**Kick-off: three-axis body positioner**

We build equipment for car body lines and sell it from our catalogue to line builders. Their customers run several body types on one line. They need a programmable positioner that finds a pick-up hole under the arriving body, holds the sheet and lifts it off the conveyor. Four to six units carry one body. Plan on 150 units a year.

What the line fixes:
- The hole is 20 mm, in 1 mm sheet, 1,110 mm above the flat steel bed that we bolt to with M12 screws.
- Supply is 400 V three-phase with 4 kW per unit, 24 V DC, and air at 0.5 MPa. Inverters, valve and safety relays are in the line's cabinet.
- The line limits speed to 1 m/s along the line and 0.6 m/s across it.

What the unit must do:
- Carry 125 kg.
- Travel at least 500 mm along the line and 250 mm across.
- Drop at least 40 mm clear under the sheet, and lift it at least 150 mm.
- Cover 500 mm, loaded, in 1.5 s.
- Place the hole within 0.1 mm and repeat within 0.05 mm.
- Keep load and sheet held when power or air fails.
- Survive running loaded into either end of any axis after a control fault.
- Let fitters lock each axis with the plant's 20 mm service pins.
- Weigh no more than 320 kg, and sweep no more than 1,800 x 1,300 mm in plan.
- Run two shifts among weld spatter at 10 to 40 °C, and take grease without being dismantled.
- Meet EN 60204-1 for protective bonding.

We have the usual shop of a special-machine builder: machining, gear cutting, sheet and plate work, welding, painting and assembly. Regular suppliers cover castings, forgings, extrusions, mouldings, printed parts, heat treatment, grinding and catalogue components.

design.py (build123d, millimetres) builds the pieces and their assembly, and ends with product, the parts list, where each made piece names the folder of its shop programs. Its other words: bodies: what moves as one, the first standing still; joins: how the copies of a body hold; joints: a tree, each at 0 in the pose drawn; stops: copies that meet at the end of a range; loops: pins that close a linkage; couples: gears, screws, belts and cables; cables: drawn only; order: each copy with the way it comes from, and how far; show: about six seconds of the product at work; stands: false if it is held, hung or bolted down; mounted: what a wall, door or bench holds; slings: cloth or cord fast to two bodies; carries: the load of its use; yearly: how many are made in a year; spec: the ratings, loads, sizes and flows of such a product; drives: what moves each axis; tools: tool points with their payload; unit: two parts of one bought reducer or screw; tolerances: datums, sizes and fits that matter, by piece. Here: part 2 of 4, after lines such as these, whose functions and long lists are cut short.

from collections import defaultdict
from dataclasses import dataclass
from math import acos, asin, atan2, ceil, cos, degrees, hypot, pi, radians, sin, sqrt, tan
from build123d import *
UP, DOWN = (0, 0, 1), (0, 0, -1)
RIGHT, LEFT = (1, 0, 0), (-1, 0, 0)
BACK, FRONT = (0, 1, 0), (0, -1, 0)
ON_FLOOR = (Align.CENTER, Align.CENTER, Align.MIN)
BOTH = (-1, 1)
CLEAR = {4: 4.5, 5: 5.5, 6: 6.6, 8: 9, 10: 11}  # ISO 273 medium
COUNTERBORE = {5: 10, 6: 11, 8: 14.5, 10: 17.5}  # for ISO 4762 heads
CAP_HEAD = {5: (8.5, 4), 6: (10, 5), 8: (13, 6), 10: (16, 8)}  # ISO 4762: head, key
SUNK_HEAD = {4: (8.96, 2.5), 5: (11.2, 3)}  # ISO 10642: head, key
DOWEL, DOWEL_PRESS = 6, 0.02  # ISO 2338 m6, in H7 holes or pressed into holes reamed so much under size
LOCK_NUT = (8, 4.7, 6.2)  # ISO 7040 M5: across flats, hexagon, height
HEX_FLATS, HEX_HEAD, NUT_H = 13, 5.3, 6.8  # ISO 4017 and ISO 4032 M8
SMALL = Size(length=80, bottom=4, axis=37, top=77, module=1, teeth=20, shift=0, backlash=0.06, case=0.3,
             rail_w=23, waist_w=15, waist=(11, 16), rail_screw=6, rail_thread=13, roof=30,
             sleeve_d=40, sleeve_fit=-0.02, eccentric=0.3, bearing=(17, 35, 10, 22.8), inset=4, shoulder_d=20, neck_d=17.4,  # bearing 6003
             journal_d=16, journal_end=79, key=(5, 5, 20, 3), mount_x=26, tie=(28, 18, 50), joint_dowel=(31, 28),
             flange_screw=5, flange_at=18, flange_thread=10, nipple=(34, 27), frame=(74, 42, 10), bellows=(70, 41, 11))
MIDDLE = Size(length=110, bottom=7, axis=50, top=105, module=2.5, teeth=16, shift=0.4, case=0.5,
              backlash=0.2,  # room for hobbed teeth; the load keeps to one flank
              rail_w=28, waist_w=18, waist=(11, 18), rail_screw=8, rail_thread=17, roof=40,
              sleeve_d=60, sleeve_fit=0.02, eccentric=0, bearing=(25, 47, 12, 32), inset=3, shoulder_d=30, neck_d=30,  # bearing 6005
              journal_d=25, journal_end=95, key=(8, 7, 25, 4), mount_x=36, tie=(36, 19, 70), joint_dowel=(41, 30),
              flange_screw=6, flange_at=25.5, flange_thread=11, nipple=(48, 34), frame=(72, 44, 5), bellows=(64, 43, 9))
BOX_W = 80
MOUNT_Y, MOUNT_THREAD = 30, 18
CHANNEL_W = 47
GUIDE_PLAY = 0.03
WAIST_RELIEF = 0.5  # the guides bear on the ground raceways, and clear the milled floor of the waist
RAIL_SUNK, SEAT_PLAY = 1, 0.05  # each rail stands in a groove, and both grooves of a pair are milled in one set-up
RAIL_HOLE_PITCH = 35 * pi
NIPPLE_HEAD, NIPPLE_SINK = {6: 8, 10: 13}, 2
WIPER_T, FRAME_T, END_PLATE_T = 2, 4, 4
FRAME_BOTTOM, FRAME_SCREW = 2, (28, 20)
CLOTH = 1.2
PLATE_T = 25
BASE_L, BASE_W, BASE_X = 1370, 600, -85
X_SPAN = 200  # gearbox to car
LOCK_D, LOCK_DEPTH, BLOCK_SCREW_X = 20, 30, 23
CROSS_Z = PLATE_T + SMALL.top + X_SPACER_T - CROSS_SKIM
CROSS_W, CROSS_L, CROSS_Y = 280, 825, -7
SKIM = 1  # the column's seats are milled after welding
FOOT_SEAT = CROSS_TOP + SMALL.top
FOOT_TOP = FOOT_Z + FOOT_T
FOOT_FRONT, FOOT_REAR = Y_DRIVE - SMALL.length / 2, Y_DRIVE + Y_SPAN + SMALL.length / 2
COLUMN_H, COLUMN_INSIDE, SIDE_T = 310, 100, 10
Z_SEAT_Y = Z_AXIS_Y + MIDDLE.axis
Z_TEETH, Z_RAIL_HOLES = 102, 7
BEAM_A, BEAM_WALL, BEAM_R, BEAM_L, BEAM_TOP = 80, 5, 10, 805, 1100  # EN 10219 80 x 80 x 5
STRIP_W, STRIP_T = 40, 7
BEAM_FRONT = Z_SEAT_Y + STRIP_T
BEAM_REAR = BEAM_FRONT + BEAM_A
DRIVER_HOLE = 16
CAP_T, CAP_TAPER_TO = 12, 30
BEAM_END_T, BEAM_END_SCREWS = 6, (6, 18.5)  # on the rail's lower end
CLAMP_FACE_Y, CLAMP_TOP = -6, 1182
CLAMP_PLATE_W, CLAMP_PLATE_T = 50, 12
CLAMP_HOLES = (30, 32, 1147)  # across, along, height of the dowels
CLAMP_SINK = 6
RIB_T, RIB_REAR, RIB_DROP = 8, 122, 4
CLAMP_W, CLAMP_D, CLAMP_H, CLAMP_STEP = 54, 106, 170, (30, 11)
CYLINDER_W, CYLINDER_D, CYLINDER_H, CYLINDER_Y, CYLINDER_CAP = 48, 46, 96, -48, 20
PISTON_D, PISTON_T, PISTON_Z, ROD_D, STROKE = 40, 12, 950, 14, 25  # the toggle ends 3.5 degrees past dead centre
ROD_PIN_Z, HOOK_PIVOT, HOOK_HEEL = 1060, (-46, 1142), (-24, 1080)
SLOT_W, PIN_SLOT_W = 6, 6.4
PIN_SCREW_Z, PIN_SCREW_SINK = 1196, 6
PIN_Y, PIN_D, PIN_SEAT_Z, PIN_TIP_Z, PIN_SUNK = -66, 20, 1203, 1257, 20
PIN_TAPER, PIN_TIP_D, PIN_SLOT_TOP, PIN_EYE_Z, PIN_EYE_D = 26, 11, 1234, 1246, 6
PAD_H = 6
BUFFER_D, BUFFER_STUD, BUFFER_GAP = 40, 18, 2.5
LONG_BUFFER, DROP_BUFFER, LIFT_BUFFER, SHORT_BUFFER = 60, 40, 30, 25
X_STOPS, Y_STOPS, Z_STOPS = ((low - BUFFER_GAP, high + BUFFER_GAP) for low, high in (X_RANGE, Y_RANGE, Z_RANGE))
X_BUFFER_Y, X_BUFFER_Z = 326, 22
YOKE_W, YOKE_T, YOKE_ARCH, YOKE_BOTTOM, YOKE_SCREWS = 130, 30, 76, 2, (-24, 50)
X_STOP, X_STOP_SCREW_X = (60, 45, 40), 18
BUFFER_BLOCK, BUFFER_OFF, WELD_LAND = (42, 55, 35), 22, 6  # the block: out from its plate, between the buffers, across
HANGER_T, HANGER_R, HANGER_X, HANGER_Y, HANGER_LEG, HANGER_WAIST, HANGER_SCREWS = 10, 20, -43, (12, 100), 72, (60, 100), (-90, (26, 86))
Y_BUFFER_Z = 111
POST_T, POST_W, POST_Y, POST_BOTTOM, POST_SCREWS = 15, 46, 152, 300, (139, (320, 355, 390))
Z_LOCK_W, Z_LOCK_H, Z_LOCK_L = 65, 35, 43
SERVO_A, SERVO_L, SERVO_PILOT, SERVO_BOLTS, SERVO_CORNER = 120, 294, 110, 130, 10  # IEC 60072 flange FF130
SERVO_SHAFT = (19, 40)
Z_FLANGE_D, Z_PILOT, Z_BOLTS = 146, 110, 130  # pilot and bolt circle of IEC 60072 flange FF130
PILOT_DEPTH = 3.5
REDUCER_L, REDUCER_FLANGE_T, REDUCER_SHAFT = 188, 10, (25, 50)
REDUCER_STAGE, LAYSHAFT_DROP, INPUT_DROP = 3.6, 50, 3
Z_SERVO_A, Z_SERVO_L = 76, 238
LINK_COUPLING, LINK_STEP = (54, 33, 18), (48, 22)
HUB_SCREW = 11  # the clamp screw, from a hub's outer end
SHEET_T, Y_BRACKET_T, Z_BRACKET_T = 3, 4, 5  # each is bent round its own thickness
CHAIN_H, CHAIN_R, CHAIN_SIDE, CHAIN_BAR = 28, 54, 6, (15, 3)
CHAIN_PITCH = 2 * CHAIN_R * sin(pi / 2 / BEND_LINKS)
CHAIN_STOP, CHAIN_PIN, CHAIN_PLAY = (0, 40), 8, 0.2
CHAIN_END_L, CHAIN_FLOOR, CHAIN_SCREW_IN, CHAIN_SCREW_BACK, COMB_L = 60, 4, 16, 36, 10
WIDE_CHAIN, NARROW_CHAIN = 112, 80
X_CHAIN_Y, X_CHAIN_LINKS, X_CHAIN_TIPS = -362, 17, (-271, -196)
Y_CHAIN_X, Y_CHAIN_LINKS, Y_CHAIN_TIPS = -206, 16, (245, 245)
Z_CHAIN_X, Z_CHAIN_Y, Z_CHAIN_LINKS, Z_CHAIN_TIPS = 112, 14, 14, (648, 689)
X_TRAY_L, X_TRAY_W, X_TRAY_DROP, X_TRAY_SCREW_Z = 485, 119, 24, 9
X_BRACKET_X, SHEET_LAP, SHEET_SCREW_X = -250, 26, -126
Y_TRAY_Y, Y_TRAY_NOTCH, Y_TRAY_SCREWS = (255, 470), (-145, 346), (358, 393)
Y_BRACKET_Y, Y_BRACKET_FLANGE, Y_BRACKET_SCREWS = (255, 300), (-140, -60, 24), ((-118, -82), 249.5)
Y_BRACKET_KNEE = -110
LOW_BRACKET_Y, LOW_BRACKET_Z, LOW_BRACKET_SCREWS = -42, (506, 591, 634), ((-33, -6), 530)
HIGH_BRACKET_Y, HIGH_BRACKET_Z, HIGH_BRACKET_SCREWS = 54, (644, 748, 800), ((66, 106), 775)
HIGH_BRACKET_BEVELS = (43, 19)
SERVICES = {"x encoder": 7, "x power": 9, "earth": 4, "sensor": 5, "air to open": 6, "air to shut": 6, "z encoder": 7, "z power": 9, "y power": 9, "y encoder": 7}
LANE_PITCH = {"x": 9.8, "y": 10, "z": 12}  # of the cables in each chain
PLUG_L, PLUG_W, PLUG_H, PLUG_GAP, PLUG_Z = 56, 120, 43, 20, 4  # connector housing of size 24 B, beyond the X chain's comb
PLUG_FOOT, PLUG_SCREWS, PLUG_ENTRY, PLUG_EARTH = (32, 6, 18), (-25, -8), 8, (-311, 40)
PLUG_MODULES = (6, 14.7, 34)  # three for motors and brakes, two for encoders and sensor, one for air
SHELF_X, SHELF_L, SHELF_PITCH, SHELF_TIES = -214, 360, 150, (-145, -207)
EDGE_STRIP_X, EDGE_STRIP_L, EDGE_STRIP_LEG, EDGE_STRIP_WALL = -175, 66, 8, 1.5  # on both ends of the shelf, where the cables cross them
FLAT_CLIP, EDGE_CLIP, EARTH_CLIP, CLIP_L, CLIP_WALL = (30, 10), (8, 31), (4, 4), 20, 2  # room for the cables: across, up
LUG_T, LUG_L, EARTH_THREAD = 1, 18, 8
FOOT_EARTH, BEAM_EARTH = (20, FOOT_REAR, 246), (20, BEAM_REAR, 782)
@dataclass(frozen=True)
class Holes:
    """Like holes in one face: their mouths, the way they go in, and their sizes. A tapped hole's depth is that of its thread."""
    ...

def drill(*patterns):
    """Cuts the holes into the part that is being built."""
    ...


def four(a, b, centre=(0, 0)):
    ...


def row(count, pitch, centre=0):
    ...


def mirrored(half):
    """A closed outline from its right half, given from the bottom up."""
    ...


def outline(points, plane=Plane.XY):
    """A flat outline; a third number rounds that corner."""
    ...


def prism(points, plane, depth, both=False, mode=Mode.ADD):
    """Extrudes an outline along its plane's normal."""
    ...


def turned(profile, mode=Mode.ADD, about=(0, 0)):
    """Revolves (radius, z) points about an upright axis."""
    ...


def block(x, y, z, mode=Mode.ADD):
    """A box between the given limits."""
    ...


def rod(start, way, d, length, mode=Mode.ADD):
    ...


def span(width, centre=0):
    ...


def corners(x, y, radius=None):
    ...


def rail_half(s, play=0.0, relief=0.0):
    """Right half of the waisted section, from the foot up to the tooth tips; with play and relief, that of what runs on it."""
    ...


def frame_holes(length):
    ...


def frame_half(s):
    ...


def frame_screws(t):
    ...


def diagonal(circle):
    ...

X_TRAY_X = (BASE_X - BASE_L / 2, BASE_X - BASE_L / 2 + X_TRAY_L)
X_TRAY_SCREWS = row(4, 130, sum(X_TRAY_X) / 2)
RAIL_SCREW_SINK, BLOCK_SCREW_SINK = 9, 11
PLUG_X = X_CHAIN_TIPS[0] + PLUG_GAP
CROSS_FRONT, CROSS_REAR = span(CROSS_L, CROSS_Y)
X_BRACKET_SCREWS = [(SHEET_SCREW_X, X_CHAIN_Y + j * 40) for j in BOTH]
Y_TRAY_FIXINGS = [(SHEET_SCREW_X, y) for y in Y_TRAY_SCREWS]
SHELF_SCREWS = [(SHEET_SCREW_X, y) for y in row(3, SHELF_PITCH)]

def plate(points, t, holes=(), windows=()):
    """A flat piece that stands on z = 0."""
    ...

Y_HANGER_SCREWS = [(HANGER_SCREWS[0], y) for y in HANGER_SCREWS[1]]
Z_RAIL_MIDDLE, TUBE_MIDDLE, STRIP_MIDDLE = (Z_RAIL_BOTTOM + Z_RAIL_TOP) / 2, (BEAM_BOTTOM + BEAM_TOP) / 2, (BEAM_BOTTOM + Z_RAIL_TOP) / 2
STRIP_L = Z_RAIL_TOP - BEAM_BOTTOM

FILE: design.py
Z_RAIL_SCREWS = row(Z_RAIL_HOLES, RAIL_HOLE_PITCH, Z_RAIL_MIDDLE)
BEAM_Y = BEAM_FRONT + BEAM_A / 2
TUBE_HOLES = [Holes([(0, -BEAM_A / 2, z - TUBE_MIDDLE) for z in Z_RAIL_SCREWS], BACK, CLEAR[8], BEAM_WALL, through=True),
              Holes([(0, BEAM_A / 2, z - TUBE_MIDDLE) for z in Z_RAIL_SCREWS], FRONT, DRIVER_HOLE, BEAM_WALL, through=True),
              Holes([(BEAM_A / 2, y - BEAM_Y, HIGH_BRACKET_SCREWS[1] - TUBE_MIDDLE) for y in HIGH_BRACKET_SCREWS[0]], LEFT, 5, BEAM_WALL, "tap", True),
              Holes([(BEAM_EARTH[0], BEAM_A / 2, BEAM_EARTH[2] - TUBE_MIDDLE)], FRONT, 5, BEAM_WALL, "tap", True)]
STRIP_HOLES = [Holes([(z - STRIP_MIDDLE, 0, STRIP_T) for z in Z_RAIL_SCREWS], DOWN, CLEAR[8], STRIP_T, through=True)]


def make_beam_tube():
    with BuildPart() as tube:
        with BuildSketch():
            RectangleRounded(BEAM_A, BEAM_A, BEAM_R)
            RectangleRounded(BEAM_A - 2 * BEAM_WALL, BEAM_A - 2 * BEAM_WALL, BEAM_R - BEAM_WALL, mode=Mode.SUBTRACT)
        extrude(amount=BEAM_L / 2, both=True)
        drill(*TUBE_HOLES)
    return tube.part


def make_rail_seat():
    with BuildPart() as strip:
        Box(STRIP_L, STRIP_W, STRIP_T, align=ON_FLOOR)
        block(span(STRIP_L), span(MIDDLE.rail_w + SEAT_PLAY), (STRIP_T - RAIL_SUNK, STRIP_T), Mode.SUBTRACT)
        drill(*STRIP_HOLES)
    return strip.part


CAP_OUTLINE = mirrored([(CLAMP_PLATE_W / 2, CLAMP_FACE_Y + SKIM), (BEAM_A / 2, CAP_TAPER_TO), (BEAM_A / 2, BEAM_REAR, BEAM_R)])
CAP_HOLES = [Holes([(i * FRAME_SCREW[0], Z_SEAT_Y - FRAME_SCREW[1], CAP_T) for i in BOTH], DOWN, 4, CAP_T, "tap", True)]
BEAM_END_OUTLINE = corners(span(MIDDLE.frame[0]), (-2 * RAIL_SUNK, MIDDLE.frame[1]), MIDDLE.frame[2])
BEAM_END_HOLES = [Holes(frame_screws(BEAM_END_T), DOWN, 4, BEAM_END_T, "tap", True),
                  Holes([(0, y, BEAM_END_T) for y in BEAM_END_SCREWS], DOWN, CLEAR[5], BEAM_END_T, through=True, cone=SUNK_HEAD[5][0])]
CAP_TOP = BEAM_TOP + CAP_T
CLAMP_SCREWS = four(CLAMP_HOLES[0] / 2, CLAMP_HOLES[1] / 2, (0, CLAMP_HOLES[2]))
CLAMP_DOWELS = [(i * CLAMP_HOLES[0] / 2, CLAMP_HOLES[2]) for i in BOTH]
CLAMP_PLATE_OUTLINE = corners(span(CLAMP_PLATE_W), (0, CLAMP_TOP - CAP_TOP))
CLAMP_PLATE_HOLES = [Holes([(x, z - CAP_TOP, CLAMP_PLATE_T) for x, z in CLAMP_SCREWS], DOWN, CLEAR[8], CLAMP_PLATE_T, through=True, sink=(COUNTERBORE[8], CLAMP_SINK)),
                     Holes([(x, z - CAP_TOP, 0) for x, z in CLAMP_DOWELS], UP, 8, CLAMP_PLATE_T, "ream", True, tight=DOWEL_PRESS)]
RIB_FRONT = CLAMP_FACE_Y + CLAMP_PLATE_T
RIB_OUTLINE = [(RIB_FRONT, 0), (RIB_REAR, 0), (RIB_REAR, 2), (RIB_FRONT, CLAMP_TOP - CAP_TOP - RIB_DROP)]


def make_beam_cap():
    return plate(CAP_OUTLINE, CAP_T, CAP_HOLES)


def make_beam_end():
    return plate(BEAM_END_OUTLINE, BEAM_END_T, BEAM_END_HOLES)


def make_clamp_plate():
    return plate(CLAMP_PLATE_OUTLINE, CLAMP_PLATE_T, CLAMP_PLATE_HOLES)


def make_beam_rib():
    return plate(RIB_OUTLINE, RIB_T)


PIN_FOOT = PIN_SEAT_Z - PIN_SUNK
PIN_L, PIN_SLOT = PIN_TIP_Z - PIN_FOOT, PIN_SLOT_TOP - PIN_FOOT
PIN_PROFILE = [(PIN_D / 2 - 1, 0), (PIN_D / 2, 1), (PIN_D / 2, PIN_L - PIN_TAPER), (PIN_TIP_D / 2 + 0.5, PIN_L - 3), (PIN_TIP_D / 2 - 2, PIN_L)]
PIN_HOLES = [Holes([(0, -PIN_D / 2, PIN_EYE_Z - PIN_FOOT)], BACK, PIN_EYE_D, PIN_D, through=True),
             Holes([(-PIN_D / 2, 0, PIN_SCREW_Z - PIN_FOOT)], RIGHT, 5, (PIN_D - PIN_SLOT_W) / 2, "tap", True)]


def make_locating_pin():
    """20 h7, for the body's pick-up hole. The hook lies in its slot; a screw draws one prong against the seat, away from the hook."""
    with BuildPart() as pin:
        turned([(0, 0), *PIN_PROFILE, (0, PIN_L)])
        with BuildSketch(Plane.XZ):
            SlotOverall(2 * PIN_SLOT, PIN_SLOT_W, rotation=90)
        extrude(amount=PIN_D, both=True, mode=Mode.SUBTRACT)
        drill(*PIN_HOLES)
    return pin.part


# ================================================================ trays and chain brackets
def chain_screws(width):
    return [j * (width / 2 - CHAIN_SCREW_IN) for j in BOTH]


@dataclass(frozen=True)
class Angle:
    """A sheet with one square bend along y. Its outer corner is the origin: the leg lies on z = 0 toward +x, the flange rises on x = 0.
    Both outlines are (distance from the corner, y), from the low end of the bend round to its high end."""
    t: float
    leg: list
    flange: list
    holes: list
    wide_bend: float = None  # inner radius, if more than the thickness

    @property
    def radius(self):
        return self.wide_bend or self.t


def bent(angle):
    start = angle.t + angle.radius
    low, high = angle.leg[0][1], angle.leg[-1][1]
    with BuildPart() as sheet:
        prism(angle.leg, Plane.XY, angle.t)
        prism([(p[1], p[0], *p[2:]) for p in angle.flange], Plane.YZ, angle.t)
        with BuildSketch(Plane.XZ.offset(-low)):
            with Locations((start, start)):
                Circle(start)
                Circle(angle.radius, mode=Mode.SUBTRACT)
            Rectangle(start, start, align=(Align.MIN, Align.MIN), mode=Mode.INTERSECT)
        extrude(amount=low - high)
        drill(*angle.holes)
    return sheet.part


X_BEND, Y_BEND, Z_BEND = 2 * SHEET_T, 2 * Y_BRACKET_T, 2 * Z_BRACKET_T

# X tray: the leg points forward from the base's top edge, y is the product's -x.
X_TRAY_EDGE = [(X_BEND, -X_TRAY_X[1]), (X_TRAY_W, -X_TRAY_X[1], 2), (X_TRAY_W, -X_TRAY_X[0], 2), (X_BEND, -X_TRAY_X[0])]
X_TRAY = Angle(SHEET_T, X_TRAY_EDGE, [(min(p[0], X_TRAY_DROP), *p[1:]) for p in X_TRAY_EDGE],
               [Holes([(-BASE_W / 2 - X_CHAIN_Y + y, CHAIN_SCREW_BACK - X_CHAIN_TIPS[0], 0) for y in chain_screws(WIDE_CHAIN)], UP, CLEAR[5], SHEET_T, through=True),
                Holes([(0, -x, PLATE_T - X_TRAY_SCREW_Z) for x in X_TRAY_SCREWS], RIGHT, CLEAR[6], SHEET_T, through=True)])
X_TRAY_PLACE = Plane(origin=(0, -BASE_W / 2, PLATE_T), x_dir=FRONT, z_dir=DOWN)

Y_CHAIN_SIDES = span(WIDE_CHAIN, Y_CHAIN_X)
Y_BRACKET_Z = CROSS_Z + 2 * CHAIN_R - Y_BRACKET_T
Y_BRACKET_NEAR, Y_BRACKET_FAR = (y - FOOT_REAR for y in Y_BRACKET_Y)
# Y chain bracket: the leg points back from the foot's rear edge, y is the product's -x.
Y_BRACKET = Angle(Y_BRACKET_T,
                  [(Y_BEND, -Y_BRACKET_FLANGE[1]), (20, -Y_BRACKET_FLANGE[1], 5), (Y_BRACKET_FAR, -Y_BRACKET_KNEE, 5), (Y_BRACKET_FAR, -Y_CHAIN_SIDES[0], 2),
                   (Y_BRACKET_NEAR, -Y_CHAIN_SIDES[0], 2), (Y_BRACKET_NEAR, -Y_CHAIN_X + 20, 5), (20, -Y_BRACKET_FLANGE[0], 5), (Y_BEND, -Y_BRACKET_FLANGE[0])],
                  [(Y_BEND, -Y_BRACKET_FLANGE[1]), (Y_BRACKET_FLANGE[2], -Y_BRACKET_FLANGE[1], 2), (Y_BRACKET_FLANGE[2], -Y_BRACKET_FLANGE[0], 2), (Y_BEND, -Y_BRACKET_FLANGE[0])],
                  [Holes([(Y_CHAIN_TIPS[1] + CHAIN_SCREW_BACK - FOOT_REAR, -Y_CHAIN_X + x, Y_BRACKET_T) for x in chain_screws(WIDE_CHAIN)], DOWN, CLEAR[5], Y_BRACKET_T, through=True),
                   Holes([(0, -x, Y_BRACKET_SCREWS[1] - Y_BRACKET_Z) for x in Y_BRACKET_SCREWS[0]], RIGHT, CLEAR[5], Y_BRACKET_T, through=True)])
Y_BRACKET_PLACE = Plane(origin=(0, FOOT_REAR, Y_BRACKET_Z), x_dir=BACK, z_dir=UP)

# Z chain brackets: the leg points right and carries the chain, the flange points forward, y is the product's z.
COLUMN_SIDE_X = COLUMN_INSIDE / 2 + SIDE_T
Z_CHAIN_SIDES = span(NARROW_CHAIN, Z_CHAIN_X)
LOW_REACH, LOW_OUT = Z_CHAIN_Y - LOW_BRACKET_Y, Z_CHAIN_SIDES[1] - COLUMN_SIDE_X
LOW_BRACKET = Angle(Z_BRACKET_T, [(Z_BEND, LOW_BRACKET_Z[1]), (LOW_OUT, LOW_BRACKET_Z[1], 2), (LOW_OUT, LOW_BRACKET_Z[2], 2), (Z_BEND, LOW_BRACKET_Z[2])],
                    [(Z_BEND, LOW_BRACKET_Z[1]), (Z_BEND + 3, LOW_BRACKET_Z[1], 2), (Z_BEND + 3, LOW_BRACKET_Z[0], 2), (LOW_REACH, LOW_BRACKET_Z[0], 2),
                     (LOW_REACH, LOW_BRACKET_Z[1] + 4, 5), (LOW_REACH - 39, LOW_BRACKET_Z[2], 5), (Z_BEND, LOW_BRACKET_Z[2])],
                    [Holes([(Z_CHAIN_X - COLUMN_SIDE_X + x, Z_CHAIN_TIPS[0] - CHAIN_SCREW_BACK, 0) for x in chain_screws(NARROW_CHAIN)], UP, 5, Z_BRACKET_T, "tap", True),
                     Holes([(0, LOW_BRACKET_SCREWS[1], Z_CHAIN_Y - y) for y in LOW_BRACKET_SCREWS[0]], RIGHT, CLEAR[6], Z_BRACKET_T, through=True)])
LOW_BRACKET_PLACE = Plane(origin=(COLUMN_SIDE_X, Z_CHAIN_Y, 0), x_dir=RIGHT, z_dir=FRONT)
HIGH_Y = Z_CHAIN_Y + 2 * CHAIN_R
HIGH_IN, HIGH_OUT = (x - BEAM_A / 2 for x in Z_CHAIN_SIDES)
HIGH_BRACKET = Angle(Z_BRACKET_T,
                     [(Z_BEND, HIGH_BRACKET_Z[1]), (HIGH_IN - HIGH_BRACKET_BEVELS[1], HIGH_BRACKET_Z[1], 3), (HIGH_IN, HIGH_BRACKET_Z[1] - HIGH_BRACKET_BEVELS[1], 3),
                      (HIGH_IN, HIGH_BRACKET_Z[0], 2), (HIGH_OUT, HIGH_BRACKET_Z[0], 2), (HIGH_OUT, HIGH_BRACKET_Z[2] - HIGH_BRACKET_BEVELS[0], 3),
                      (HIGH_OUT - HIGH_BRACKET_BEVELS[0], HIGH_BRACKET_Z[2], 3), (Z_BEND, HIGH_BRACKET_Z[2])],
                     [(Z_BEND, HIGH_BRACKET_Z[1]), (HIGH_Y - HIGH_BRACKET_Y, HIGH_BRACKET_Z[1], 2), (HIGH_Y - HIGH_BRACKET_Y, HIGH_BRACKET_Z[2], 2), (Z_BEND, HIGH_BRACKET_Z[2])],
                     [Holes([(Z_CHAIN_X - BEAM_A / 2 + x, Z_CHAIN_TIPS[1] - CHAIN_SCREW_BACK, 0) for x in chain_screws(NARROW_CHAIN)], UP, 5, Z_BRACKET_T, "tap", True),
                      Holes([(0, HIGH_BRACKET_SCREWS[1], HIGH_Y - y) for y in HIGH_BRACKET_SCREWS[0]], RIGHT, CLEAR[5], Z_BRACKET_T, through=True)])
HIGH_BRACKET_PLACE = Plane(origin=(BEAM_A / 2, HIGH_Y, 0), x_dir=RIGHT, z_dir=FRONT)

SHEET_EDGE = SHEET_LAP - CROSS_W / 2
X_BRACKET_OUTLINE = corners((X_BRACKET_X, SHEET_EDGE), (CROSS_FRONT, X_CHAIN_Y + WIDE_CHAIN / 2), 2)
X_BRACKET_HOLES = [Holes([(X_CHAIN_TIPS[1] - CHAIN_SCREW_BACK, X_CHAIN_Y + y, SHEET_T) for y in chain_screws(WIDE_CHAIN)], DOWN, CLEAR[5], SHEET_T, through=True),
                   Holes([(*p, SHEET_T) for p in X_BRACKET_SCREWS], DOWN, CLEAR[6], SHEET_T, through=True)]
Y_TRAY_OUTLINE = [(x, y, 2) for x, y in ((Y_CHAIN_SIDES[0], Y_TRAY_Y[0]), (Y_TRAY_NOTCH[0], Y_TRAY_Y[0]), Y_TRAY_NOTCH, (SHEET_EDGE, Y_TRAY_NOTCH[1]),
                                         (SHEET_EDGE, Y_TRAY_Y[1]), (Y_CHAIN_SIDES[0], Y_TRAY_Y[1]))]
Y_TRAY_HOLES = [Holes([(Y_CHAIN_X + x, Y_CHAIN_TIPS[0] + CHAIN_SCREW_BACK, SHEET_T) for x in chain_screws(WIDE_CHAIN)], DOWN, CLEAR[5], SHEET_T, through=True),
                Holes([(*p, SHEET_T) for p in Y_TRAY_FIXINGS], DOWN, CLEAR[6], SHEET_T, through=True)]
SHELF_OUTLINE = corners((SHELF_X, SHEET_EDGE), span(SHELF_L), 5)
SHELF_HOLES = [Holes([(x, y, SHEET_T) for screw, y in SHELF_SCREWS for x in (screw, *SHELF_TIES)], DOWN, CLEAR[6], SHEET_T, through=True)]


def make_x_chain_tray():
    return bent(X_TRAY)


def make_x_chain_bracket():
    return plate(X_BRACKET_OUTLINE, SHEET_T, X_BRACKET_HOLES)


def make_cable_shelf():
    # Carries the cables from the X chain to the Y chain, with holes for their ties
    return plate(SHELF_OUTLINE, SHEET_T, SHELF_HOLES)


def make_y_chain_tray():
    return plate(Y_TRAY_OUTLINE, SHEET_T, Y_TRAY_HOLES)


def make_y_chain_bracket():
    return bent(Y_BRACKET)


def make_lower_chain_bracket():
    return bent(LOW_BRACKET)


def make_upper_chain_bracket():
    return bent(HIGH_BRACKET)


# ================================================================ buffer carriers and stops
# The X yoke is drawn as seen from the front, with x = 0 over the pinions and y = 0 under the base.
def yoke_outline(top=CROSS_Z):
    half, arch, shoulder = YOKE_W / 2, YOKE_ARCH / 2, (CROSS_W - X_SPAN) / 2
    crown = PLATE_T + SMALL.axis + arch
    return [(-half, YOKE_BOTTOM), (-arch, YOKE_BOTTOM), (-arch, crown, arch - 1), (arch, crown, arch - 1), (arch, YOKE_BOTTOM), (half, YOKE_BOTTOM),
            (half, top), (top - CROSS_Z - shoulder, top), (-half, CROSS_Z + shoulder - half)]


YOKE_HOLES = [Holes([(x, CROSS_Z, YOKE_T / 2) for x in YOKE_SCREWS], FRONT, 10, 20, "tap"),
              *[Holes([(i * YOKE_W / 2, X_BUFFER_Z, YOKE_T / 2)], (-i, 0, 0), 8, (YOKE_W - YOKE_ARCH) / 2, "tap", True) for i in BOTH]]
X_STOP_HOLES = [Holes([(i * X_STOP_SCREW_X, X_STOP[1], PLATE_T / 2) for i in BOTH], FRONT, CLEAR[10], X_STOP[1], through=True, sink=(COUNTERBORE[10], BLOCK_SCREW_SINK))]


def make_x_buffer_yoke():
    """Hangs under the cross plate, astride the bell housing."""
    return plate(yoke_outline(), YOKE_T, YOKE_HOLES)


def make_x_stop_block():
    return plate(corners(span(X_STOP[0]), (0, X_STOP[1])), X_STOP[2], X_STOP_HOLES)


# Y hanger: the leg points left under the foot, and the flange hangs through the cross plate's window. Its buffers meet the left X spacers.
Y_BUFFER_Y = -sum(Y_STOPS) / 2
HANGER_BEND, HANGER_DROP, HANGER_TOE = HANGER_T + HANGER_R, FOOT_SEAT - Y_BUFFER_Z + BUFFER_BLOCK[2] / 2 + WELD_LAND, span(BUFFER_BLOCK[1], Y_BUFFER_Y)
HANGER = Angle(HANGER_T, [(HANGER_BEND, HANGER_Y[0]), (HANGER_LEG, HANGER_Y[0], 5), (HANGER_LEG, HANGER_Y[1], 5), (HANGER_BEND, HANGER_Y[1])],
               [(HANGER_BEND, HANGER_Y[0]), (HANGER_WAIST[0], HANGER_Y[0], 10), (HANGER_WAIST[1], HANGER_TOE[0], 10), (HANGER_DROP, HANGER_TOE[0], 5),
                (HANGER_DROP, HANGER_TOE[1], 5), (HANGER_WAIST[1], HANGER_TOE[1], 10), (HANGER_WAIST[0], HANGER_Y[1], 10), (HANGER_BEND, HANGER_Y[1])],
               [Holes([(HANGER_X - x, y, 0) for x, y in Y_HANGER_SCREWS], UP, 10, HANGER_T, "tap", True)], HANGER_R)
HANGER_PLACE = Plane(origin=(HANGER_X, 0, FOOT_SEAT), x_dir=LEFT, z_dir=DOWN)
BUFFER_BLOCK_HOLES = [Holes([(BUFFER_OFF, j * BUFFER_BLOCK[1] / 2, 0)], (0, -j, 0), 8, BUFFER_STUD + 2, "tap") for j in BOTH]


def make_y_buffer_hanger():
    return bent(HANGER)


def make_buffer_block():
    with BuildPart() as carrier:
        Box(*BUFFER_BLOCK, align=(Align.MIN, Align.CENTER, Align.CENTER))
        drill(*BUFFER_BLOCK_HOLES)
    return carrier.part


# The block behind the beam runs between two buffers on the foot and one on the post. At the lift's zero, the service pin passes through post and block.
Z_LOCK_Z = FOOT_TOP + DROP_BUFFER - Z_STOPS[0] + Z_LOCK_H / 2
Z_ARM_Z = Z_LOCK_Z + Z_LOCK_H / 2 + Z_STOPS[1] + LIFT_BUFFER + BUFFER_BLOCK[1] / 2
Z_LOCK_HOLES = [Holes([(-Z_LOCK_W / 2, POST_Y - BEAM_REAR, 0)], RIGHT, LOCK_D, Z_LOCK_W, "ream", True)]
POST_OUTLINE = corners(span(POST_W), (POST_BOTTOM - Z_LOCK_Z, Z_ARM_Z + BUFFER_BLOCK[1] / 2 - Z_LOCK_Z), 3)
POST_HOLES = [Holes([(POST_SCREWS[0] - POST_Y, z - Z_LOCK_Z, 0) for z in POST_SCREWS[1]], UP, 8, POST_T, "tap", True),
              Holes([(0, 0, 0)], UP, LOCK_D, POST_T, "ream", True)]


def make_z_lock_block():
    """Welded across the beam above and below; its ends stay free of beads, as the post passes there."""
    with BuildPart() as dog:
        block(span(Z_LOCK_W), (0, Z_LOCK_L), span(Z_LOCK_H))
        drill(*Z_LOCK_HOLES)
    return dog.part


def make_z_stop_post():
    return plate(POST_OUTLINE, POST_T, POST_HOLES)


# ================================================================ bought: fasteners, buffers and bearings
def socket(key, top, depth):
    with BuildSketch(Plane.XY.offset(top)) as hexagon:
        RegularPolygon(key / 2, 6, major_radius=False)
    extrude(hexagon.sketch, amount=-depth, mode=Mode.SUBTRACT)


def shank(d, length):
    return [(0, -length), (d / 2 - 0.5, -length), (d / 2, 0.5 - length)]


def make_cap_screw(d, length):
    head, key = CAP_HEAD[d]
    with BuildPart() as screw:
        turned([*shank(d, length), (d / 2, 0), (head / 2, 0), (head / 2, 0.9 * d), (0.45 * head, d), (0, d)])
        socket(key, d, 0.55 * d)
    return screw.part


def make_sunk_screw(d, length):
    head, key = SUNK_HEAD[d]
    with BuildPart() as screw:
        turned([*shank(d, length), (d / 2, (d - head) / 2), (head / 2, 0), (0, 0)])
        socket(key, 0, 0.44 * d)
    return screw.part


def make_hex_bolt(d, length):
    with BuildPart() as bolt:
        turned([*shank(d, length), (d / 2, 0), (0, 0)])
        with BuildSketch():
            RegularPolygon(HEX_FLATS / 2, 6, major_radius=False)
        extrude(amount=HEX_HEAD)
    return bolt.part


def make_nut():
    with BuildPart() as nut:
        with BuildSketch():
            RegularPolygon(HEX_FLATS / 2, 6, major_radius=False)
            Circle(8 / 2, mode=Mode.SUBTRACT)
        extrude(amount=NUT_H)
    return nut.part


def make_buffer(length):
    """Cellular polyurethane on a steel disc with an M8 stud."""
    with BuildPart() as buffer:
        turned([*shank(8, BUFFER_STUD), (8 / 2, 0), (BUFFER_D / 2, 0), (BUFFER_D / 2, length, 4), (0, length)])
    return buffer.part


def make_set_screw(d, length):
    with BuildPart() as screw:
        turned([*shank(d, length), (d / 2, 0), (0, 0)])
        socket(d / 2, 0, 0.5 * d)
    return screw.part


def make_lock_nut():
    flats, hexagon, height = LOCK_NUT
    with BuildPart() as nut:
        with BuildSketch():
            RegularPolygon(flats / 2, 6, major_radius=False)
        extrude(amount=hexagon)
        turned([(0, hexagon), (3.75, hexagon), (3.2, height), (0, height)])
        Cylinder(5 / 2, height, align=ON_FLOOR, mode=Mode.SUBTRACT)
    return nut.part


def make_dowel(d, length):
    with BuildPart() as pin:
        Cylinder(d / 2, length, align=ON_FLOOR)
        chamfer(pin.edges().filter_by(GeomType.CIRCLE), d / 10)
    return pin.part


def make_ring(bore, outside, width, edge=0.0):
    with BuildPart() as ring:
        Cylinder(outside / 2, width, align=ON_FLOOR)
        if edge:
            chamfer(ring.edges().filter_by(GeomType.CIRCLE), edge)
        Cylinder(bore / 2, width, align=ON_FLOOR, mode=Mode.SUBTRACT)
    return ring.part


def make_inner_ring(s):
    return make_ring(s.bearing[0], s.bearing[3], s.bearing[2])


def make_outer_ring(s):
    return make_ring(s.bearing[3] + 0.4, s.bearing[1], s.bearing[2], 0.3)


def make_key(s):
    """Drawn as it lies in a keyway that faces +x."""
    width, height, length, depth = s.key
    with BuildPart() as key:
        with BuildSketch(Plane.YZ.offset(s.journal_d / 2 - depth)):
            SlotOverall(length, width, rotation=90)
        extrude(amount=height)
    return key.part


def make_nipple(d):
    """DIN 3405 funnel type, flush in its recess."""
    with BuildPart() as nipple:
        turned([*shank(d, 5.5), (d / 2, 0), (NIPPLE_HEAD[d] / 2, 0), (NIPPLE_HEAD[d] / 2, NIPPLE_SINK), (d / 2 - 0.5, NIPPLE_SINK), (1, 0.8), (0, 1.2)])
    return nipple.part


# ================================================================ bought: guides, wipers, bellows, chains
def roller_unit_holes(s):
    return Holes([(i * s.tie[0], s.tie[1], s.roof) for i in BOTH], DOWN, 6, 15, "tap")


def make_roller_unit(s):
    # Recirculating rollers for the two raceways of one side, with a saddle for the pinion shaft
    nose = [(y, z) for y, z in rail_half(s, GUIDE_PLAY, WAIST_RELIEF)[1:5]]
    relief = s.rail_w / 2 + 0.6
    with BuildPart() as unit:
        prism([(CHANNEL_W / 2, s.bottom), (CHANNEL_W / 2, s.roof), (relief, s.roof), (relief, nose[3][1]), *nose[::-1], (relief, nose[0][1]), (relief, min(s.bottom, nose[0][1] - 0.5))],
              Plane.YZ, s.length / 2 - 1, both=True)
        rod((0, 0, s.axis), BACK, max(s.shoulder_d + 4, 26), BOX_W, Mode.SUBTRACT)
        rod((0, 0, s.axis), BACK, s.tip_d + 2, s.rail_w / 2 + 1.5, Mode.SUBTRACT)
        drill(roller_unit_holes(s))
    return unit.part


def car_holes(s, length, mount_x):
    return [Holes([(*p, s.axis) for p in four(mount_x, MOUNT_Y)], DOWN, 8, 16, "tap", drilled=16), *frame_holes(length), *car_nipples(s)]


def car_nipples(s):
    return [Holes([(i * s.nipple[0], j * BOX_W / 2, s.nipple[1]) for i in BOTH], (0, -j, 0), 6, 10, "tap", sink=(NIPPLE_HEAD[6] + 0.5, NIPPLE_SINK), drilled=10) for j in BOTH]


def make_guide_car(s, length, mount_x):
    with BuildPart() as car:
        block(span(length), span(BOX_W), (s.bottom, s.axis))
        prism(mirrored([*rail_half(s, GUIDE_PLAY, WAIST_RELIEF)[:-1], (s.rail_w / 2 + GUIDE_PLAY, s.rail_top + 1)]), Plane.YZ, length, both=True, mode=Mode.SUBTRACT)
        drill(*car_holes(s, length, mount_x))
    return car.part


def make_wiper(s):
    with BuildPart() as wiper:
        prism(mirrored([(frame_half(s)[0][0], s.bottom), (frame_half(s)[0][0], s.frame[1] - s.frame[2] - 1), (s.frame[0] / 2 - s.frame[2] - 2, s.frame[1] - 1)]), Plane.XY, WIPER_T)
        prism(mirrored(rail_half(s, 0.1)), Plane.XY, WIPER_T, mode=Mode.SUBTRACT)
        drill(Holes(frame_screws(WIPER_T), DOWN, CLEAR[4], WIPER_T))
    return wiper.part

def make_bellows(s, length, pleats):
    """U-shaped folds along x, with a stiff half pleat at each end."""
    width, top, depth = s.bellows
    hem = FRAME_BOTTOM + 2

    def arch(inset):
        w, t, c = width / 2 - inset, top - inset, 5 - inset / 4
        return [(w, hem), (w, t - c), (w - c, t), (c - w, t), (-w, t - c), (-w, hem)]

    def fold(x, outer, inner):
        return Wire.make_polygon([(x, y, z) for y, z in arch(outer) + arch(inner)[::-1]])

    folds = [fold(length * k / (2 * pleats), depth * (k % 2), depth * (k % 2 or k in (0, 2 * pleats)) + CLOTH) for k in range(2 * pleats + 1)]
    with BuildPart() as bellows:
        add(Solid.make_loft(folds, ruled=True))
    return bellows.part


def chain_sides(plan, width, hole=None, pin=None):
    """Both side plates. The outer half is left round a hole and the inner half round a pin; the reliefs stop the next link."""
    half = (CHAIN_SIDE + CHAIN_PLAY) / 2
    inside, outside = Plane.XZ.offset(width / 2 - CHAIN_SIDE), Plane.XZ.offset(width / 2)
    extrude(inside * plan, amount=CHAIN_SIDE)
    for x, toward, plane, depth in ((hole, 1, inside, half), (pin, -1, outside, -half)):
        if x is not None:
            with BuildSketch() as relief:
                for turn in map(radians, CHAIN_STOP):
                    SlotCenterPoint((x + toward * CHAIN_PITCH * cos(turn), CHAIN_PITCH * sin(turn)), (x, 0), CHAIN_H + 2 * CHAIN_PLAY)
            extrude(plane * relief.sketch, amount=depth, mode=Mode.SUBTRACT)
    if hole is not None:
        rod((hole, 1 - width / 2, 0), BACK, CHAIN_PIN + CHAIN_PLAY, CHAIN_SIDE, Mode.SUBTRACT)
    if pin is not None:
        rod((pin, 1 + CHAIN_PLAY - width / 2, 0), BACK, CHAIN_PIN, CHAIN_SIDE / 2)
    mirror(about=Plane.XZ)


def make_chain_link(width):
    """Its hole lies on the origin and its pin toward -x; the chain bends toward +z."""
    with BuildSketch() as plan:
        SlotCenterPoint((-CHAIN_PITCH / 2, 0), (0, 0), CHAIN_H)
    with BuildPart() as link:
        chain_sides(plan.sketch, width, 0, -CHAIN_PITCH)
        with Locations(*[(-CHAIN_PITCH / 2, 0, j * (CHAIN_H - CHAIN_BAR[1]) / 2) for j in BOTH]):
            Box(CHAIN_BAR[0], width - 2 * CHAIN_SIDE, CHAIN_BAR[1])
    return link.part


def make_chain_end(width, i):
    """The fixed end (1) has the pins and the moving end (-1) the holes; both have a comb that the cables are tied to."""
    h, heel = CHAIN_H / 2, CHAIN_END_L - COMB_L
    with BuildSketch() as plan:
        Circle(h)
        add(outline([(i * x, i * z) for x, z in ((0, -h), (heel, -h), (heel, 8 - h), (20, 0), (8, h), (0, h))]))
    with BuildPart() as end:
        chain_sides(plan.sketch, width, *((None, 0) if i > 0 else (0, None)))
        block((i * h, i * heel), span(width - CHAIN_SIDE), (-i * h, i * (CHAIN_FLOOR - h)))
        with Locations(*[(i * (heel + COMB_L / 2), y, i * (CHAIN_FLOOR / 2 - h)) for y in row(round(width / 10), 10)]):
            Box(COMB_L, 5, CHAIN_FLOOR)
        drill(Holes([(i * (CHAIN_END_L - CHAIN_SCREW_BACK), y, i * (CHAIN_FLOOR - h)) for y in chain_screws(width)], (0, 0, -i), CLEAR[5], CHAIN_FLOOR, cone=SUNK_HEAD[5][0]))
    return end.part


def make_earth_lug():
    with BuildPart() as lug:
        with BuildSketch():
            Circle(5)
            Rectangle(LUG_L, 5, align=(Align.MIN, Align.CENTER))
            Circle(2.65, mode=Mode.SUBTRACT)
        extrude(amount=LUG_T)
        rod((LUG_L, 0, 3), LEFT, 5.6, 8)
    return lug.part


def make_cable_clip(room):
    """Its foot lies on z = 0 and the cables run along x."""
    across, up = room
    with BuildPart() as clip:
        prism(corners(span(across + 2 * CLIP_WALL), (0, up + 2 * CLIP_WALL), 1), Plane.YZ, CLIP_L / 2, both=True)
        block(span(CLIP_L), span(across), (CLIP_WALL, CLIP_WALL + up), Mode.SUBTRACT)
    return clip.part


def make_edge_strip():
    """A U along x. The sheet's edge lies on y = 0, and the sheet toward -y."""
    half = SHEET_T / 2 + EDGE_STRIP_WALL
    with BuildPart() as strip:
        prism([(-EDGE_STRIP_LEG, -half, 1), (EDGE_STRIP_WALL, -half, 2), (EDGE_STRIP_WALL, half, 2), (-EDGE_STRIP_LEG, half, 1)], Plane.YZ, EDGE_STRIP_L / 2, both=True)
        block(span(EDGE_STRIP_L), (-EDGE_STRIP_LEG, 0), span(SHEET_T), Mode.SUBTRACT)
    return strip.part


def plug_entries():
    """Where each cable enters the connector, level with the comb that it is tied to: y and z."""
    return {service: (y, PLATE_T + CHAIN_FLOOR + d / 2) for (service, d), y in zip(SERVICES.items(), row(len(SERVICES), LANE_PITCH["x"], X_CHAIN_Y))}


def make_connector_strip():
    # Drawn where it stands: a grommet for each cable toward the chain, and six keyed modules toward the line's plug
    (heel, foot_t, foot_h), (count, pitch, high) = PLUG_FOOT, PLUG_MODULES
    y, z, face = -BASE_W / 2 - foot_t - PLUG_W / 2, PLUG_Z + PLUG_H / 2, PLUG_X + PLUG_L
    with BuildPart() as housing:
        prism(corners(span(PLUG_W, y), span(PLUG_H, z), 3), Plane.YZ.offset(PLUG_X), PLUG_L)
        block((PLUG_X - heel, face - 12), (-BASE_W / 2 - foot_t - 3, -BASE_W / 2), span(foot_h, PLATE_T / 2))
        block((PLUG_X - heel, PLUG_X), (y, -BASE_W / 2 - foot_t), span(foot_h, PLATE_T / 2), Mode.SUBTRACT)
        prism(corners(span(PLUG_W - 6, y), span(PLUG_H - 6, z), 2), Plane.YZ.offset(face), -12, mode=Mode.SUBTRACT)
        for across in row(count, pitch, y):
            left, right = span(pitch - 2, across)
            prism([(left, z - high / 2), (right, z - high / 2), (right, z + high / 2 - 3), (right - 3, z + high / 2), (left, z + high / 2)], Plane.YZ.offset(face - 12), 10)
        for across in span(PLUG_W - 40, y):  # pins for the plug's levers
            rod((face - 8, across, z + PLUG_H / 2), UP, 7, 4)
        for d, entry in [*zip(SERVICES.values(), plug_entries().values()), (SERVICES["earth"], PLUG_EARTH)]:
            rod((PLUG_X, *entry), RIGHT, d + 0.2, PLUG_ENTRY, Mode.SUBTRACT)
        drill(Holes([(PLUG_X + x, -BASE_W / 2, PLATE_T / 2) for x in PLUG_SCREWS], FRONT, CLEAR[5], foot_t))
    return housing.part


# ================================================================ bought: couplings, motors, reducer
def make_hub(coupling, bore, keyed=None):
    """Slit clamp hub; z = 0 is its outer end."""
    d, length, _ = coupling
    screw_x = -(d + bore) / 4
    with BuildPart() as hub:
        add(make_ring(bore, d, length, 1))
        if coupling is LINK_COUPLING:
            neck, to = LINK_STEP
            turned([(neck / 2 - 1, 0), (d / 2, 0), (d / 2, to), (neck / 2, to), (neck / 2, 1)], Mode.SUBTRACT)
        if keyed:
            width, height, _, depth = keyed.key
            block((0, bore / 2 - depth + height + 0.3), span(width), (0, length), Mode.SUBTRACT)
        block((-d / 2, 0), span(1.5), (0, HUB_SCREW + 7), Mode.SUBTRACT)
        for j, across, depth in ((1, 8, 5), (-1, 5, 8)):  # recesses for the clamp screw's head and tip
            rod((screw_x, j * depth, HUB_SCREW), (0, j, 0), across, d, Mode.SUBTRACT)
        rod((screw_x, 5, HUB_SCREW), BACK, 7, 4)
        rod((screw_x, 9, HUB_SCREW), FRONT, 3, 2.5, Mode.SUBTRACT)
    return hub.part


def make_spider(coupling, bore):
    return make_ring(bore, coupling[0], coupling[2], 0.5)


# A servo's flange lies on z = 0, its shaft points to +z and its connectors to +y.
@dataclass(frozen=True)
class Servo:
    side: float
    length: float
    flats: tuple  # half widths of the side and top faces
    neck: float
    seams: tuple
    lid_seams: tuple  # across the top only
    plug: tuple  # distance from the flange, half spacing, height over the top, diameter, length
    square_plug: bool
    shaft: float
    stator: tuple  # outside, bore, from, to
    brake: tuple
    encoder: tuple


LARGE_SERVO = Servo(SERVO_A, SERVO_L, (40, 38), 31, (46, 153), (204, 280), (205, 22, 34, 27, 66), False, SERVO_SHAFT[0], (100, 60, 50, 190), (84, 200, 236), (58, 250, 284))
Z_SERVO = Servo(Z_SERVO_A, Z_SERVO_L, (24, 25), 0, (), (), (161, 12, 27, 18, 46), True, 14, (62, 36, 20, 140), (56, 150, 186), (48, 198, 228))
SERVO_FLANGE_T = 10
SERVO_HOLES = Holes([(*p, 0) for p in diagonal(SERVO_BOLTS)], DOWN, CLEAR[8], SERVO_FLANGE_T, through=True)


def make_servo_housing(m):
    a, (side, top), (back, apart, high, plug_d, plug_l) = m.side / 2, m.flats, m.plug
    quarter = [(a, side), (top, side + m.side / 30), (top, a)]
    section = mirrored([(u, -v) for u, v in reversed(quarter)] + quarter)
    with BuildPart() as housing:
        prism(section, Plane.XY.offset(-m.length), m.length - m.neck)
        for seam in m.seams:
            block(span(2 * m.side), span(2 * m.side), span(1, -seam), Mode.SUBTRACT)
            prism([(0.99 * u, 0.99 * v) for u, v in section], Plane.XY.offset(-seam), 0.5, both=True)
        for seam in m.lid_seams:
            block(span(m.side), (a - 0.6, a), span(1, -seam), Mode.SUBTRACT)
        if m.neck:
            rod((0, 0, 0), DOWN, m.side - 8, m.neck)
            prism(corners(span(m.side), span(m.side), SERVO_CORNER), Plane.XY.offset(-SERVO_FLANGE_T), SERVO_FLANGE_T)
            rod((0, 0, 0), UP, SERVO_PILOT, PILOT_DEPTH - 0.5)
            rod((0, 0, 0), UP, SERVO_PILOT - 20, PILOT_DEPTH, Mode.SUBTRACT)
            drill(SERVO_HOLES)
        for i in BOTH:
            if m.square_plug:
                prism(corners(span(plug_d + 4, i * apart), (-back - plug_d - 4, -back), 3), Plane.XZ.offset(-a), -high - plug_d / 2 - 1)
            else:
                block(span(plug_d + 7, i * apart), (a, a + 4), span(plug_d + 7, -back - plug_d / 2 - 8))
                rod((i * apart, a, -back - plug_d / 2 - 8), BACK, plug_d - 7, high)
            with Locations((i * apart, a + high, -back)):
                add(make_angled_plug(plug_d, plug_l))
        for d, near, far in ((m.stator[0], m.stator[2] - 4, m.brake[1]), m.brake, m.encoder):
            rod((0, 0, -near), DOWN, d, far - near, Mode.SUBTRACT)
        rod((0, 0, PILOT_DEPTH), DOWN, m.shaft + 0.1, m.encoder[2] + PILOT_DEPTH, Mode.SUBTRACT)
    return housing.part


def make_angled_plug(d, length):
    """Angled socket, open toward the motor's rear, with its contact insert."""
    with BuildPart() as plug:
        turned([(0, 0), (d / 2 - 4, 0), (d / 2, -4), (d / 2, -0.55 * length), (d / 2 - 1, -0.55 * length), (d / 2 - 1, -length), (d / 2 - 3, -length), (d / 2 - 3, 8 - length),
                (4.5, 8 - length), (4.5, 6 - length), (0, 6 - length)])
    return plug.part


def make_stator(m):
    outside, bore, near, far = m.stator
    return make_ring(bore, outside, far - near, 3)


def make_motor_ring(m, sizes):
    """Holding brake or absolute encoder, round the shaft."""
    return make_ring(m.shaft + 1, sizes[0], sizes[2] - sizes[1], 1)


def make_rotor(m, nose_d, nose_l):
    r, core, near, far = m.shaft / 2, m.stator[1] / 2 - 0.6, m.stator[2] - 3.9, m.stator[3]
    nose = [(r, nose_l - 1), (r - 1, nose_l)] if nose_d == m.shaft else [(r, nose_l - 20), (nose_d / 2, nose_l - 20), (nose_d / 2, nose_l)]
    with BuildPart() as rotor:
        turned([(0, 0.1 - m.encoder[2]), (r, 0.1 - m.encoder[2]), (r, -far), (core, -far), (core, -near), (r, -near), *nose, (0, nose_l)])
    return rotor.part


# The reducer's flange lies on z = 0, its shaft points to +z, and the layshaft lies toward -y.
REDUCER_CASE = (44, 101, 162)  # where the case, the joint flange and the input cover begin
REDUCER_TOP, REDUCER_DROP, REDUCER_CROWN = 56, 42, 63
OUTPUT_WHEEL, INPUT_WHEEL = (66, 96), (126, 146)
OUTPUT_D = 2 * LAYSHAFT_DROP * REDUCER_STAGE / (1 + REDUCER_STAGE)
INPUT_D = 2 * (LAYSHAFT_DROP - INPUT_DROP) / (1 + REDUCER_STAGE)
LAYSHAFT_D, LAYSHAFT_Z = 14, (54, 156)


def reducer_section(half, top, z, drop=REDUCER_DROP):
    return outline([(-half, -drop - half, half - 8), (half, -drop - half, half - 8), (half, top, 14), (-half, top, 14)], Plane.XY.offset(-z))


def make_reducer_case():
    case, joint, cover = REDUCER_CASE
    with BuildPart() as housing:
        turned([(0, PILOT_DEPTH - 0.5), (Z_PILOT / 2, PILOT_DEPTH - 0.5), (Z_PILOT / 2, 0), (Z_FLANGE_D / 2, 0), (Z_FLANGE_D / 2, -REDUCER_FLANGE_T),
                (46, -REDUCER_FLANGE_T, 2), (38, -22, 8), (42, -case), (0, -case)])
        loft([reducer_section(42, REDUCER_TOP - 8, case, 24), reducer_section(52, REDUCER_TOP - 3, case + 14, 26)])
        loft([reducer_section(52, REDUCER_TOP - 3, case + 14, 26), reducer_section(52, REDUCER_TOP - 2, joint - 22)])
        extrude(reducer_section(52, REDUCER_TOP - 2, joint - 22), amount=22, dir=DOWN)
        extrude(reducer_section(58, REDUCER_TOP, joint), amount=10, dir=DOWN)
        loft([reducer_section(57, REDUCER_TOP, joint + 10), reducer_section(55, REDUCER_TOP - 1, cover - 8)])
        loft([reducer_section(55, REDUCER_TOP - 1, cover - 8), reducer_section(50, REDUCER_TOP - 5, cover)])
        turned([(0, -cover), (49, -cover), (Z_SERVO_A / 2 + 2, 6 - REDUCER_L, 6), (Z_SERVO_A / 2 + 2, -REDUCER_L), (0, -REDUCER_L)], about=(0, -INPUT_DROP))
        rod((0, -LAYSHAFT_DROP, -case - 14), UP, 34, 22)  # boss of the layshaft's bearing
        with BuildSketch(Plane.XY.offset(-cover)) as crown:  # the round input flange stands over the case's top
            with Locations((0, -INPUT_DROP)):
                Circle(REDUCER_CROWN)
            Rectangle(90, 2 * REDUCER_CROWN, mode=Mode.INTERSECT)
        extrude(crown.sketch, amount=14)
        for x, y in ((-47, 0), (47, 0), (0, -47), (0, 47)):  # screws of the input cover
            with BuildSketch(Plane.XY.offset(-cover)) as head:
                with Locations((x, y - INPUT_DROP)):
                    RegularPolygon(5, 6, major_radius=False)
            extrude(head.sketch, amount=-15)
        for i in BOTH:  # parting line of the casting
            block((i * 54.5, i * 60), span(0.8, -5), (-joint, 8 - cover), Mode.SUBTRACT)
        for i, reach in ((1, 50), (-1, 64)):  # webs from the flange to the case
            prism([(i * 30, -REDUCER_FLANGE_T), (i * 58, -REDUCER_FLANGE_T), (i * reach, -case), (i * 30, -case)], Plane.YZ, 5, both=True)
        for i, y in [(i, y) for i in BOTH for y in row(4, 15, -31)]:  # cooling ribs
            prism([(i * 46, y - 6), (i * 56, y - 2.5), (i * 56, y + 2.5), (i * 46, y + 6)], Plane.XY.offset(-joint), joint - case - 15)
        for i, z in [(i, z) for i in BOTH for z in (case + 24, joint + 14)]:  # oil plugs
            rod((i * 47, REDUCER_TOP - 11, -z), (i, 0, 0), 7, 12, Mode.SUBTRACT)
        for start, drop in ((OUTPUT_WHEEL[0] - 0.1, 24), (joint, 46)):  # the oil space
            extrude(reducer_section(45, REDUCER_TOP - 12, start, drop), amount=INPUT_WHEEL[1] + 0.1 - start, dir=DOWN, mode=Mode.SUBTRACT)
        rod((0, 0, PILOT_DEPTH), DOWN, REDUCER_SHAFT[0] + 0.1, OUTPUT_WHEEL[1], Mode.SUBTRACT)
        rod((0, -INPUT_DROP, -REDUCER_L), UP, Z_SERVO.shaft + 0.1, REDUCER_L - INPUT_WHEEL[1], Mode.SUBTRACT)
        rod((0, -LAYSHAFT_DROP, 0.1 - LAYSHAFT_Z[0]), DOWN, LAYSHAFT_D + 0.1, LAYSHAFT_Z[1] - LAYSHAFT_Z[0] - 3.8, Mode.SUBTRACT)
        drill(Holes([(*p, 0) for p in diagonal(Z_BOLTS)], DOWN, CLEAR[8], REDUCER_FLANGE_T))
    return housing.part


def make_reducer_output():
    (d, length), (near, far) = REDUCER_SHAFT, OUTPUT_WHEEL
    with BuildPart() as shaft:
        turned([(0, -far), (OUTPUT_D / 2 - 0.2, -far), (OUTPUT_D / 2 - 0.2, -near), (d / 2, -near), (d / 2, length - 1), (d / 2 - 1, length), (0, length)])
        with Locations((0, 0, length - 3 - MIDDLE.key[2] / 2)):
            add(make_key(MIDDLE))
    return shaft.part


def make_reducer_layshaft():
    r, pinion, wheel = LAYSHAFT_D / 2, LAYSHAFT_DROP - OUTPUT_D / 2 - 0.2, LAYSHAFT_DROP - INPUT_DROP - INPUT_D / 2 - 0.2
    with BuildPart() as shaft:
        turned([(0, 4 - LAYSHAFT_Z[1]), (r, 4 - LAYSHAFT_Z[1]), (r, -INPUT_WHEEL[1]), (wheel, -INPUT_WHEEL[1]), (wheel, -INPUT_WHEEL[0]), (pinion, -INPUT_WHEEL[0]),
                (pinion, -OUTPUT_WHEEL[0]), (r, -OUTPUT_WHEEL[0]), (r, -LAYSHAFT_Z[0]), (0, -LAYSHAFT_Z[0])])
    return shaft.part


# ================================================================ bought: pin clamp, drawn where it stands
CLAMP_FRONT, CLAMP_BOTTOM = CLAMP_FACE_Y - CLAMP_D, CLAMP_TOP - CLAMP_H
CYLINDER_BOTTOM = CLAMP_BOTTOM - CYLINDER_H
PIVOT_D, LINK_PIN_D = 10, 6
SEAT_D = 40
PORT_Z = (CLAMP_BOTTOM - 9, PISTON_Z - 10)
SENSOR_Z, ELBOW_X, ELBOW_L = 1060, -35, 18
CLAMP_BODY_HOLES = [Holes([(x, CLAMP_FACE_Y, z) for x, z in CLAMP_SCREWS], FRONT, 8, 13, "tap", drilled=14),
                    Holes([(x, CLAMP_FACE_Y, z) for x, z in CLAMP_DOWELS], FRONT, 8, 10, "ream"),
                    Holes([(-SEAT_D / 2, PIN_Y, PIN_SCREW_Z)], RIGHT, CLEAR[5], (SEAT_D - PIN_D) / 2 + 1, through=True, sink=(COUNTERBORE[5], PIN_SCREW_SINK))]


def elbow(face_x, z, bore):
    """Push-in or M12 elbow on the far side, open toward the rear."""
    rod((face_x, CYLINDER_Y, z), LEFT, 12, face_x - ELBOW_X)
    rod((ELBOW_X, CYLINDER_Y - 7, z), BACK, 13, ELBOW_L + 7)
    rod((ELBOW_X, CYLINDER_Y, z), BACK, bore, ELBOW_L, Mode.SUBTRACT)


def make_clamp_body():
    side = CLAMP_W / 2
    with BuildPart() as body:
        prism([(CLAMP_FACE_Y, CLAMP_BOTTOM), (CLAMP_FACE_Y, CLAMP_TOP), (CLAMP_FRONT, CLAMP_TOP, 3), (CLAMP_FRONT, CLAMP_BOTTOM + CLAMP_STEP[1], 3),
               (CLAMP_FRONT + CLAMP_STEP[0], CLAMP_BOTTOM + CLAMP_STEP[1]), (CLAMP_FRONT + CLAMP_STEP[0], CLAMP_BOTTOM)], Plane.YZ, side, both=True)
        prism(corners(span(CLAMP_W - 4), span(80, PIN_Y), 6), Plane.XY.offset(CLAMP_TOP), 8)
        rod((0, PIN_Y, CLAMP_TOP), UP, SEAT_D, PIN_SEAT_Z - CLAMP_TOP)
        for x, y in diagonal(31):  # the pads that carry the sheet
            rod((x, PIN_Y + y, PIN_SEAT_Z), UP, 8, PAD_H)
        block(span(0.8), (CLAMP_FRONT, CLAMP_FRONT + 0.6), (CLAMP_BOTTOM, CLAMP_TOP), Mode.SUBTRACT)  # joint of the two shells
        for x, y in four(19, 33, (0, PIN_Y)):  # screws of the top plate
            rod((x, y, CLAMP_TOP + 8), UP, 7, 2)
            rod((x, y, CLAMP_TOP + 10), DOWN, 3, 2, Mode.SUBTRACT)
        for z in (1053, 1116, 1147, 1174):  # seams
            block(span(CLAMP_W), (CLAMP_FRONT, CLAMP_FRONT + 0.6), span(1, z), Mode.SUBTRACT)
            for i in BOTH:
                block((i * side, i * (side - 0.6)), (CLAMP_FRONT, CLAMP_FACE_Y if z > 1170 else -98), span(1, z), Mode.SUBTRACT)
        for i in BOTH:
            for y, z in ((-38, 1165), (-99, 1037)):  # shell screws
                rod((i * side, y, z), (-i, 0, 0), 11, 6, Mode.SUBTRACT)
                rod((i * (side - 6), y, z), (i, 0, 0), 9, 3)
            for y in (HOOK_PIVOT[0], -84):  # bearing caps
                with Locations(Plane(origin=(i * side, y, HOOK_PIVOT[1]), z_dir=(i, 0, 0)).location):
                    Cone(13, 6, 2.5, align=ON_FLOOR)
                rod((i * (side + 2.5), y, HOOK_PIVOT[1]), (-i, 0, 0), 5, 3, Mode.SUBTRACT)
        block((side, side + 1.5), (-107, -76), (1058, 1114))  # rating plate
        for y, z in ((-103, 1110), (-80, 1062)):  # its rivets
            rod((side + 1.5, y, z), RIGHT, 3, 0.8)
        elbow(-side, SENSOR_Z, 8)
        rod((0, PIN_Y, PIN_SEAT_Z), DOWN, PIN_D + 0.03, PIN_SUNK, Mode.SUBTRACT)
        block(span(SLOT_W), (-82, -54), (CLAMP_TOP - 10, PIN_SEAT_Z), Mode.SUBTRACT)
        block(span(SLOT_W), (-80, -9), (1120, CLAMP_TOP - 4), Mode.SUBTRACT)
        block(span(22), (-60, -8), (ROD_PIN_Z - 15, 1120), Mode.SUBTRACT)
        rod((0, CYLINDER_Y, CLAMP_BOTTOM), UP, ROD_D + 0.1, 50, Mode.SUBTRACT)
        rod((-15, *HOOK_PIVOT), RIGHT, PIVOT_D + 0.08, 30, Mode.SUBTRACT)
        drill(*CLAMP_BODY_HOLES)
    return body.part


def make_clamp_sensor():
    """Cartridge with the switches for open and shut; its M12 socket comes out on the far side."""
    side = CLAMP_W / 2
    with BuildPart() as sensor:
        prism(corners((-68, -22), (1052, 1119), 4), Plane.YZ.offset(side), 5)
        prism([(-62, 1058), (-34, 1058), (-24, 1068), (-24, 1103), (-34, 1113), (-62, 1113)], Plane.YZ.offset(side + 5), 10)
        for z in (1072, 1098):  # lamps
            rod((side + 15, -31, z), LEFT, 6, 1.5, Mode.SUBTRACT)
        for z in (1056, 1115):
            rod((side + 5, -64, z), RIGHT, 6, 2.5)
        for y, z, d in ((-56, 1107, 6), (-56, 1064, 6), (-40, 1108, 3), (-40, 1063, 3)):  # screws of the lid
            rod((side + 15, y, z), LEFT, d, 1.5, Mode.SUBTRACT)
            rod((side + 13.5, y, z), RIGHT, d - 1.5, 1)
    return sensor.part
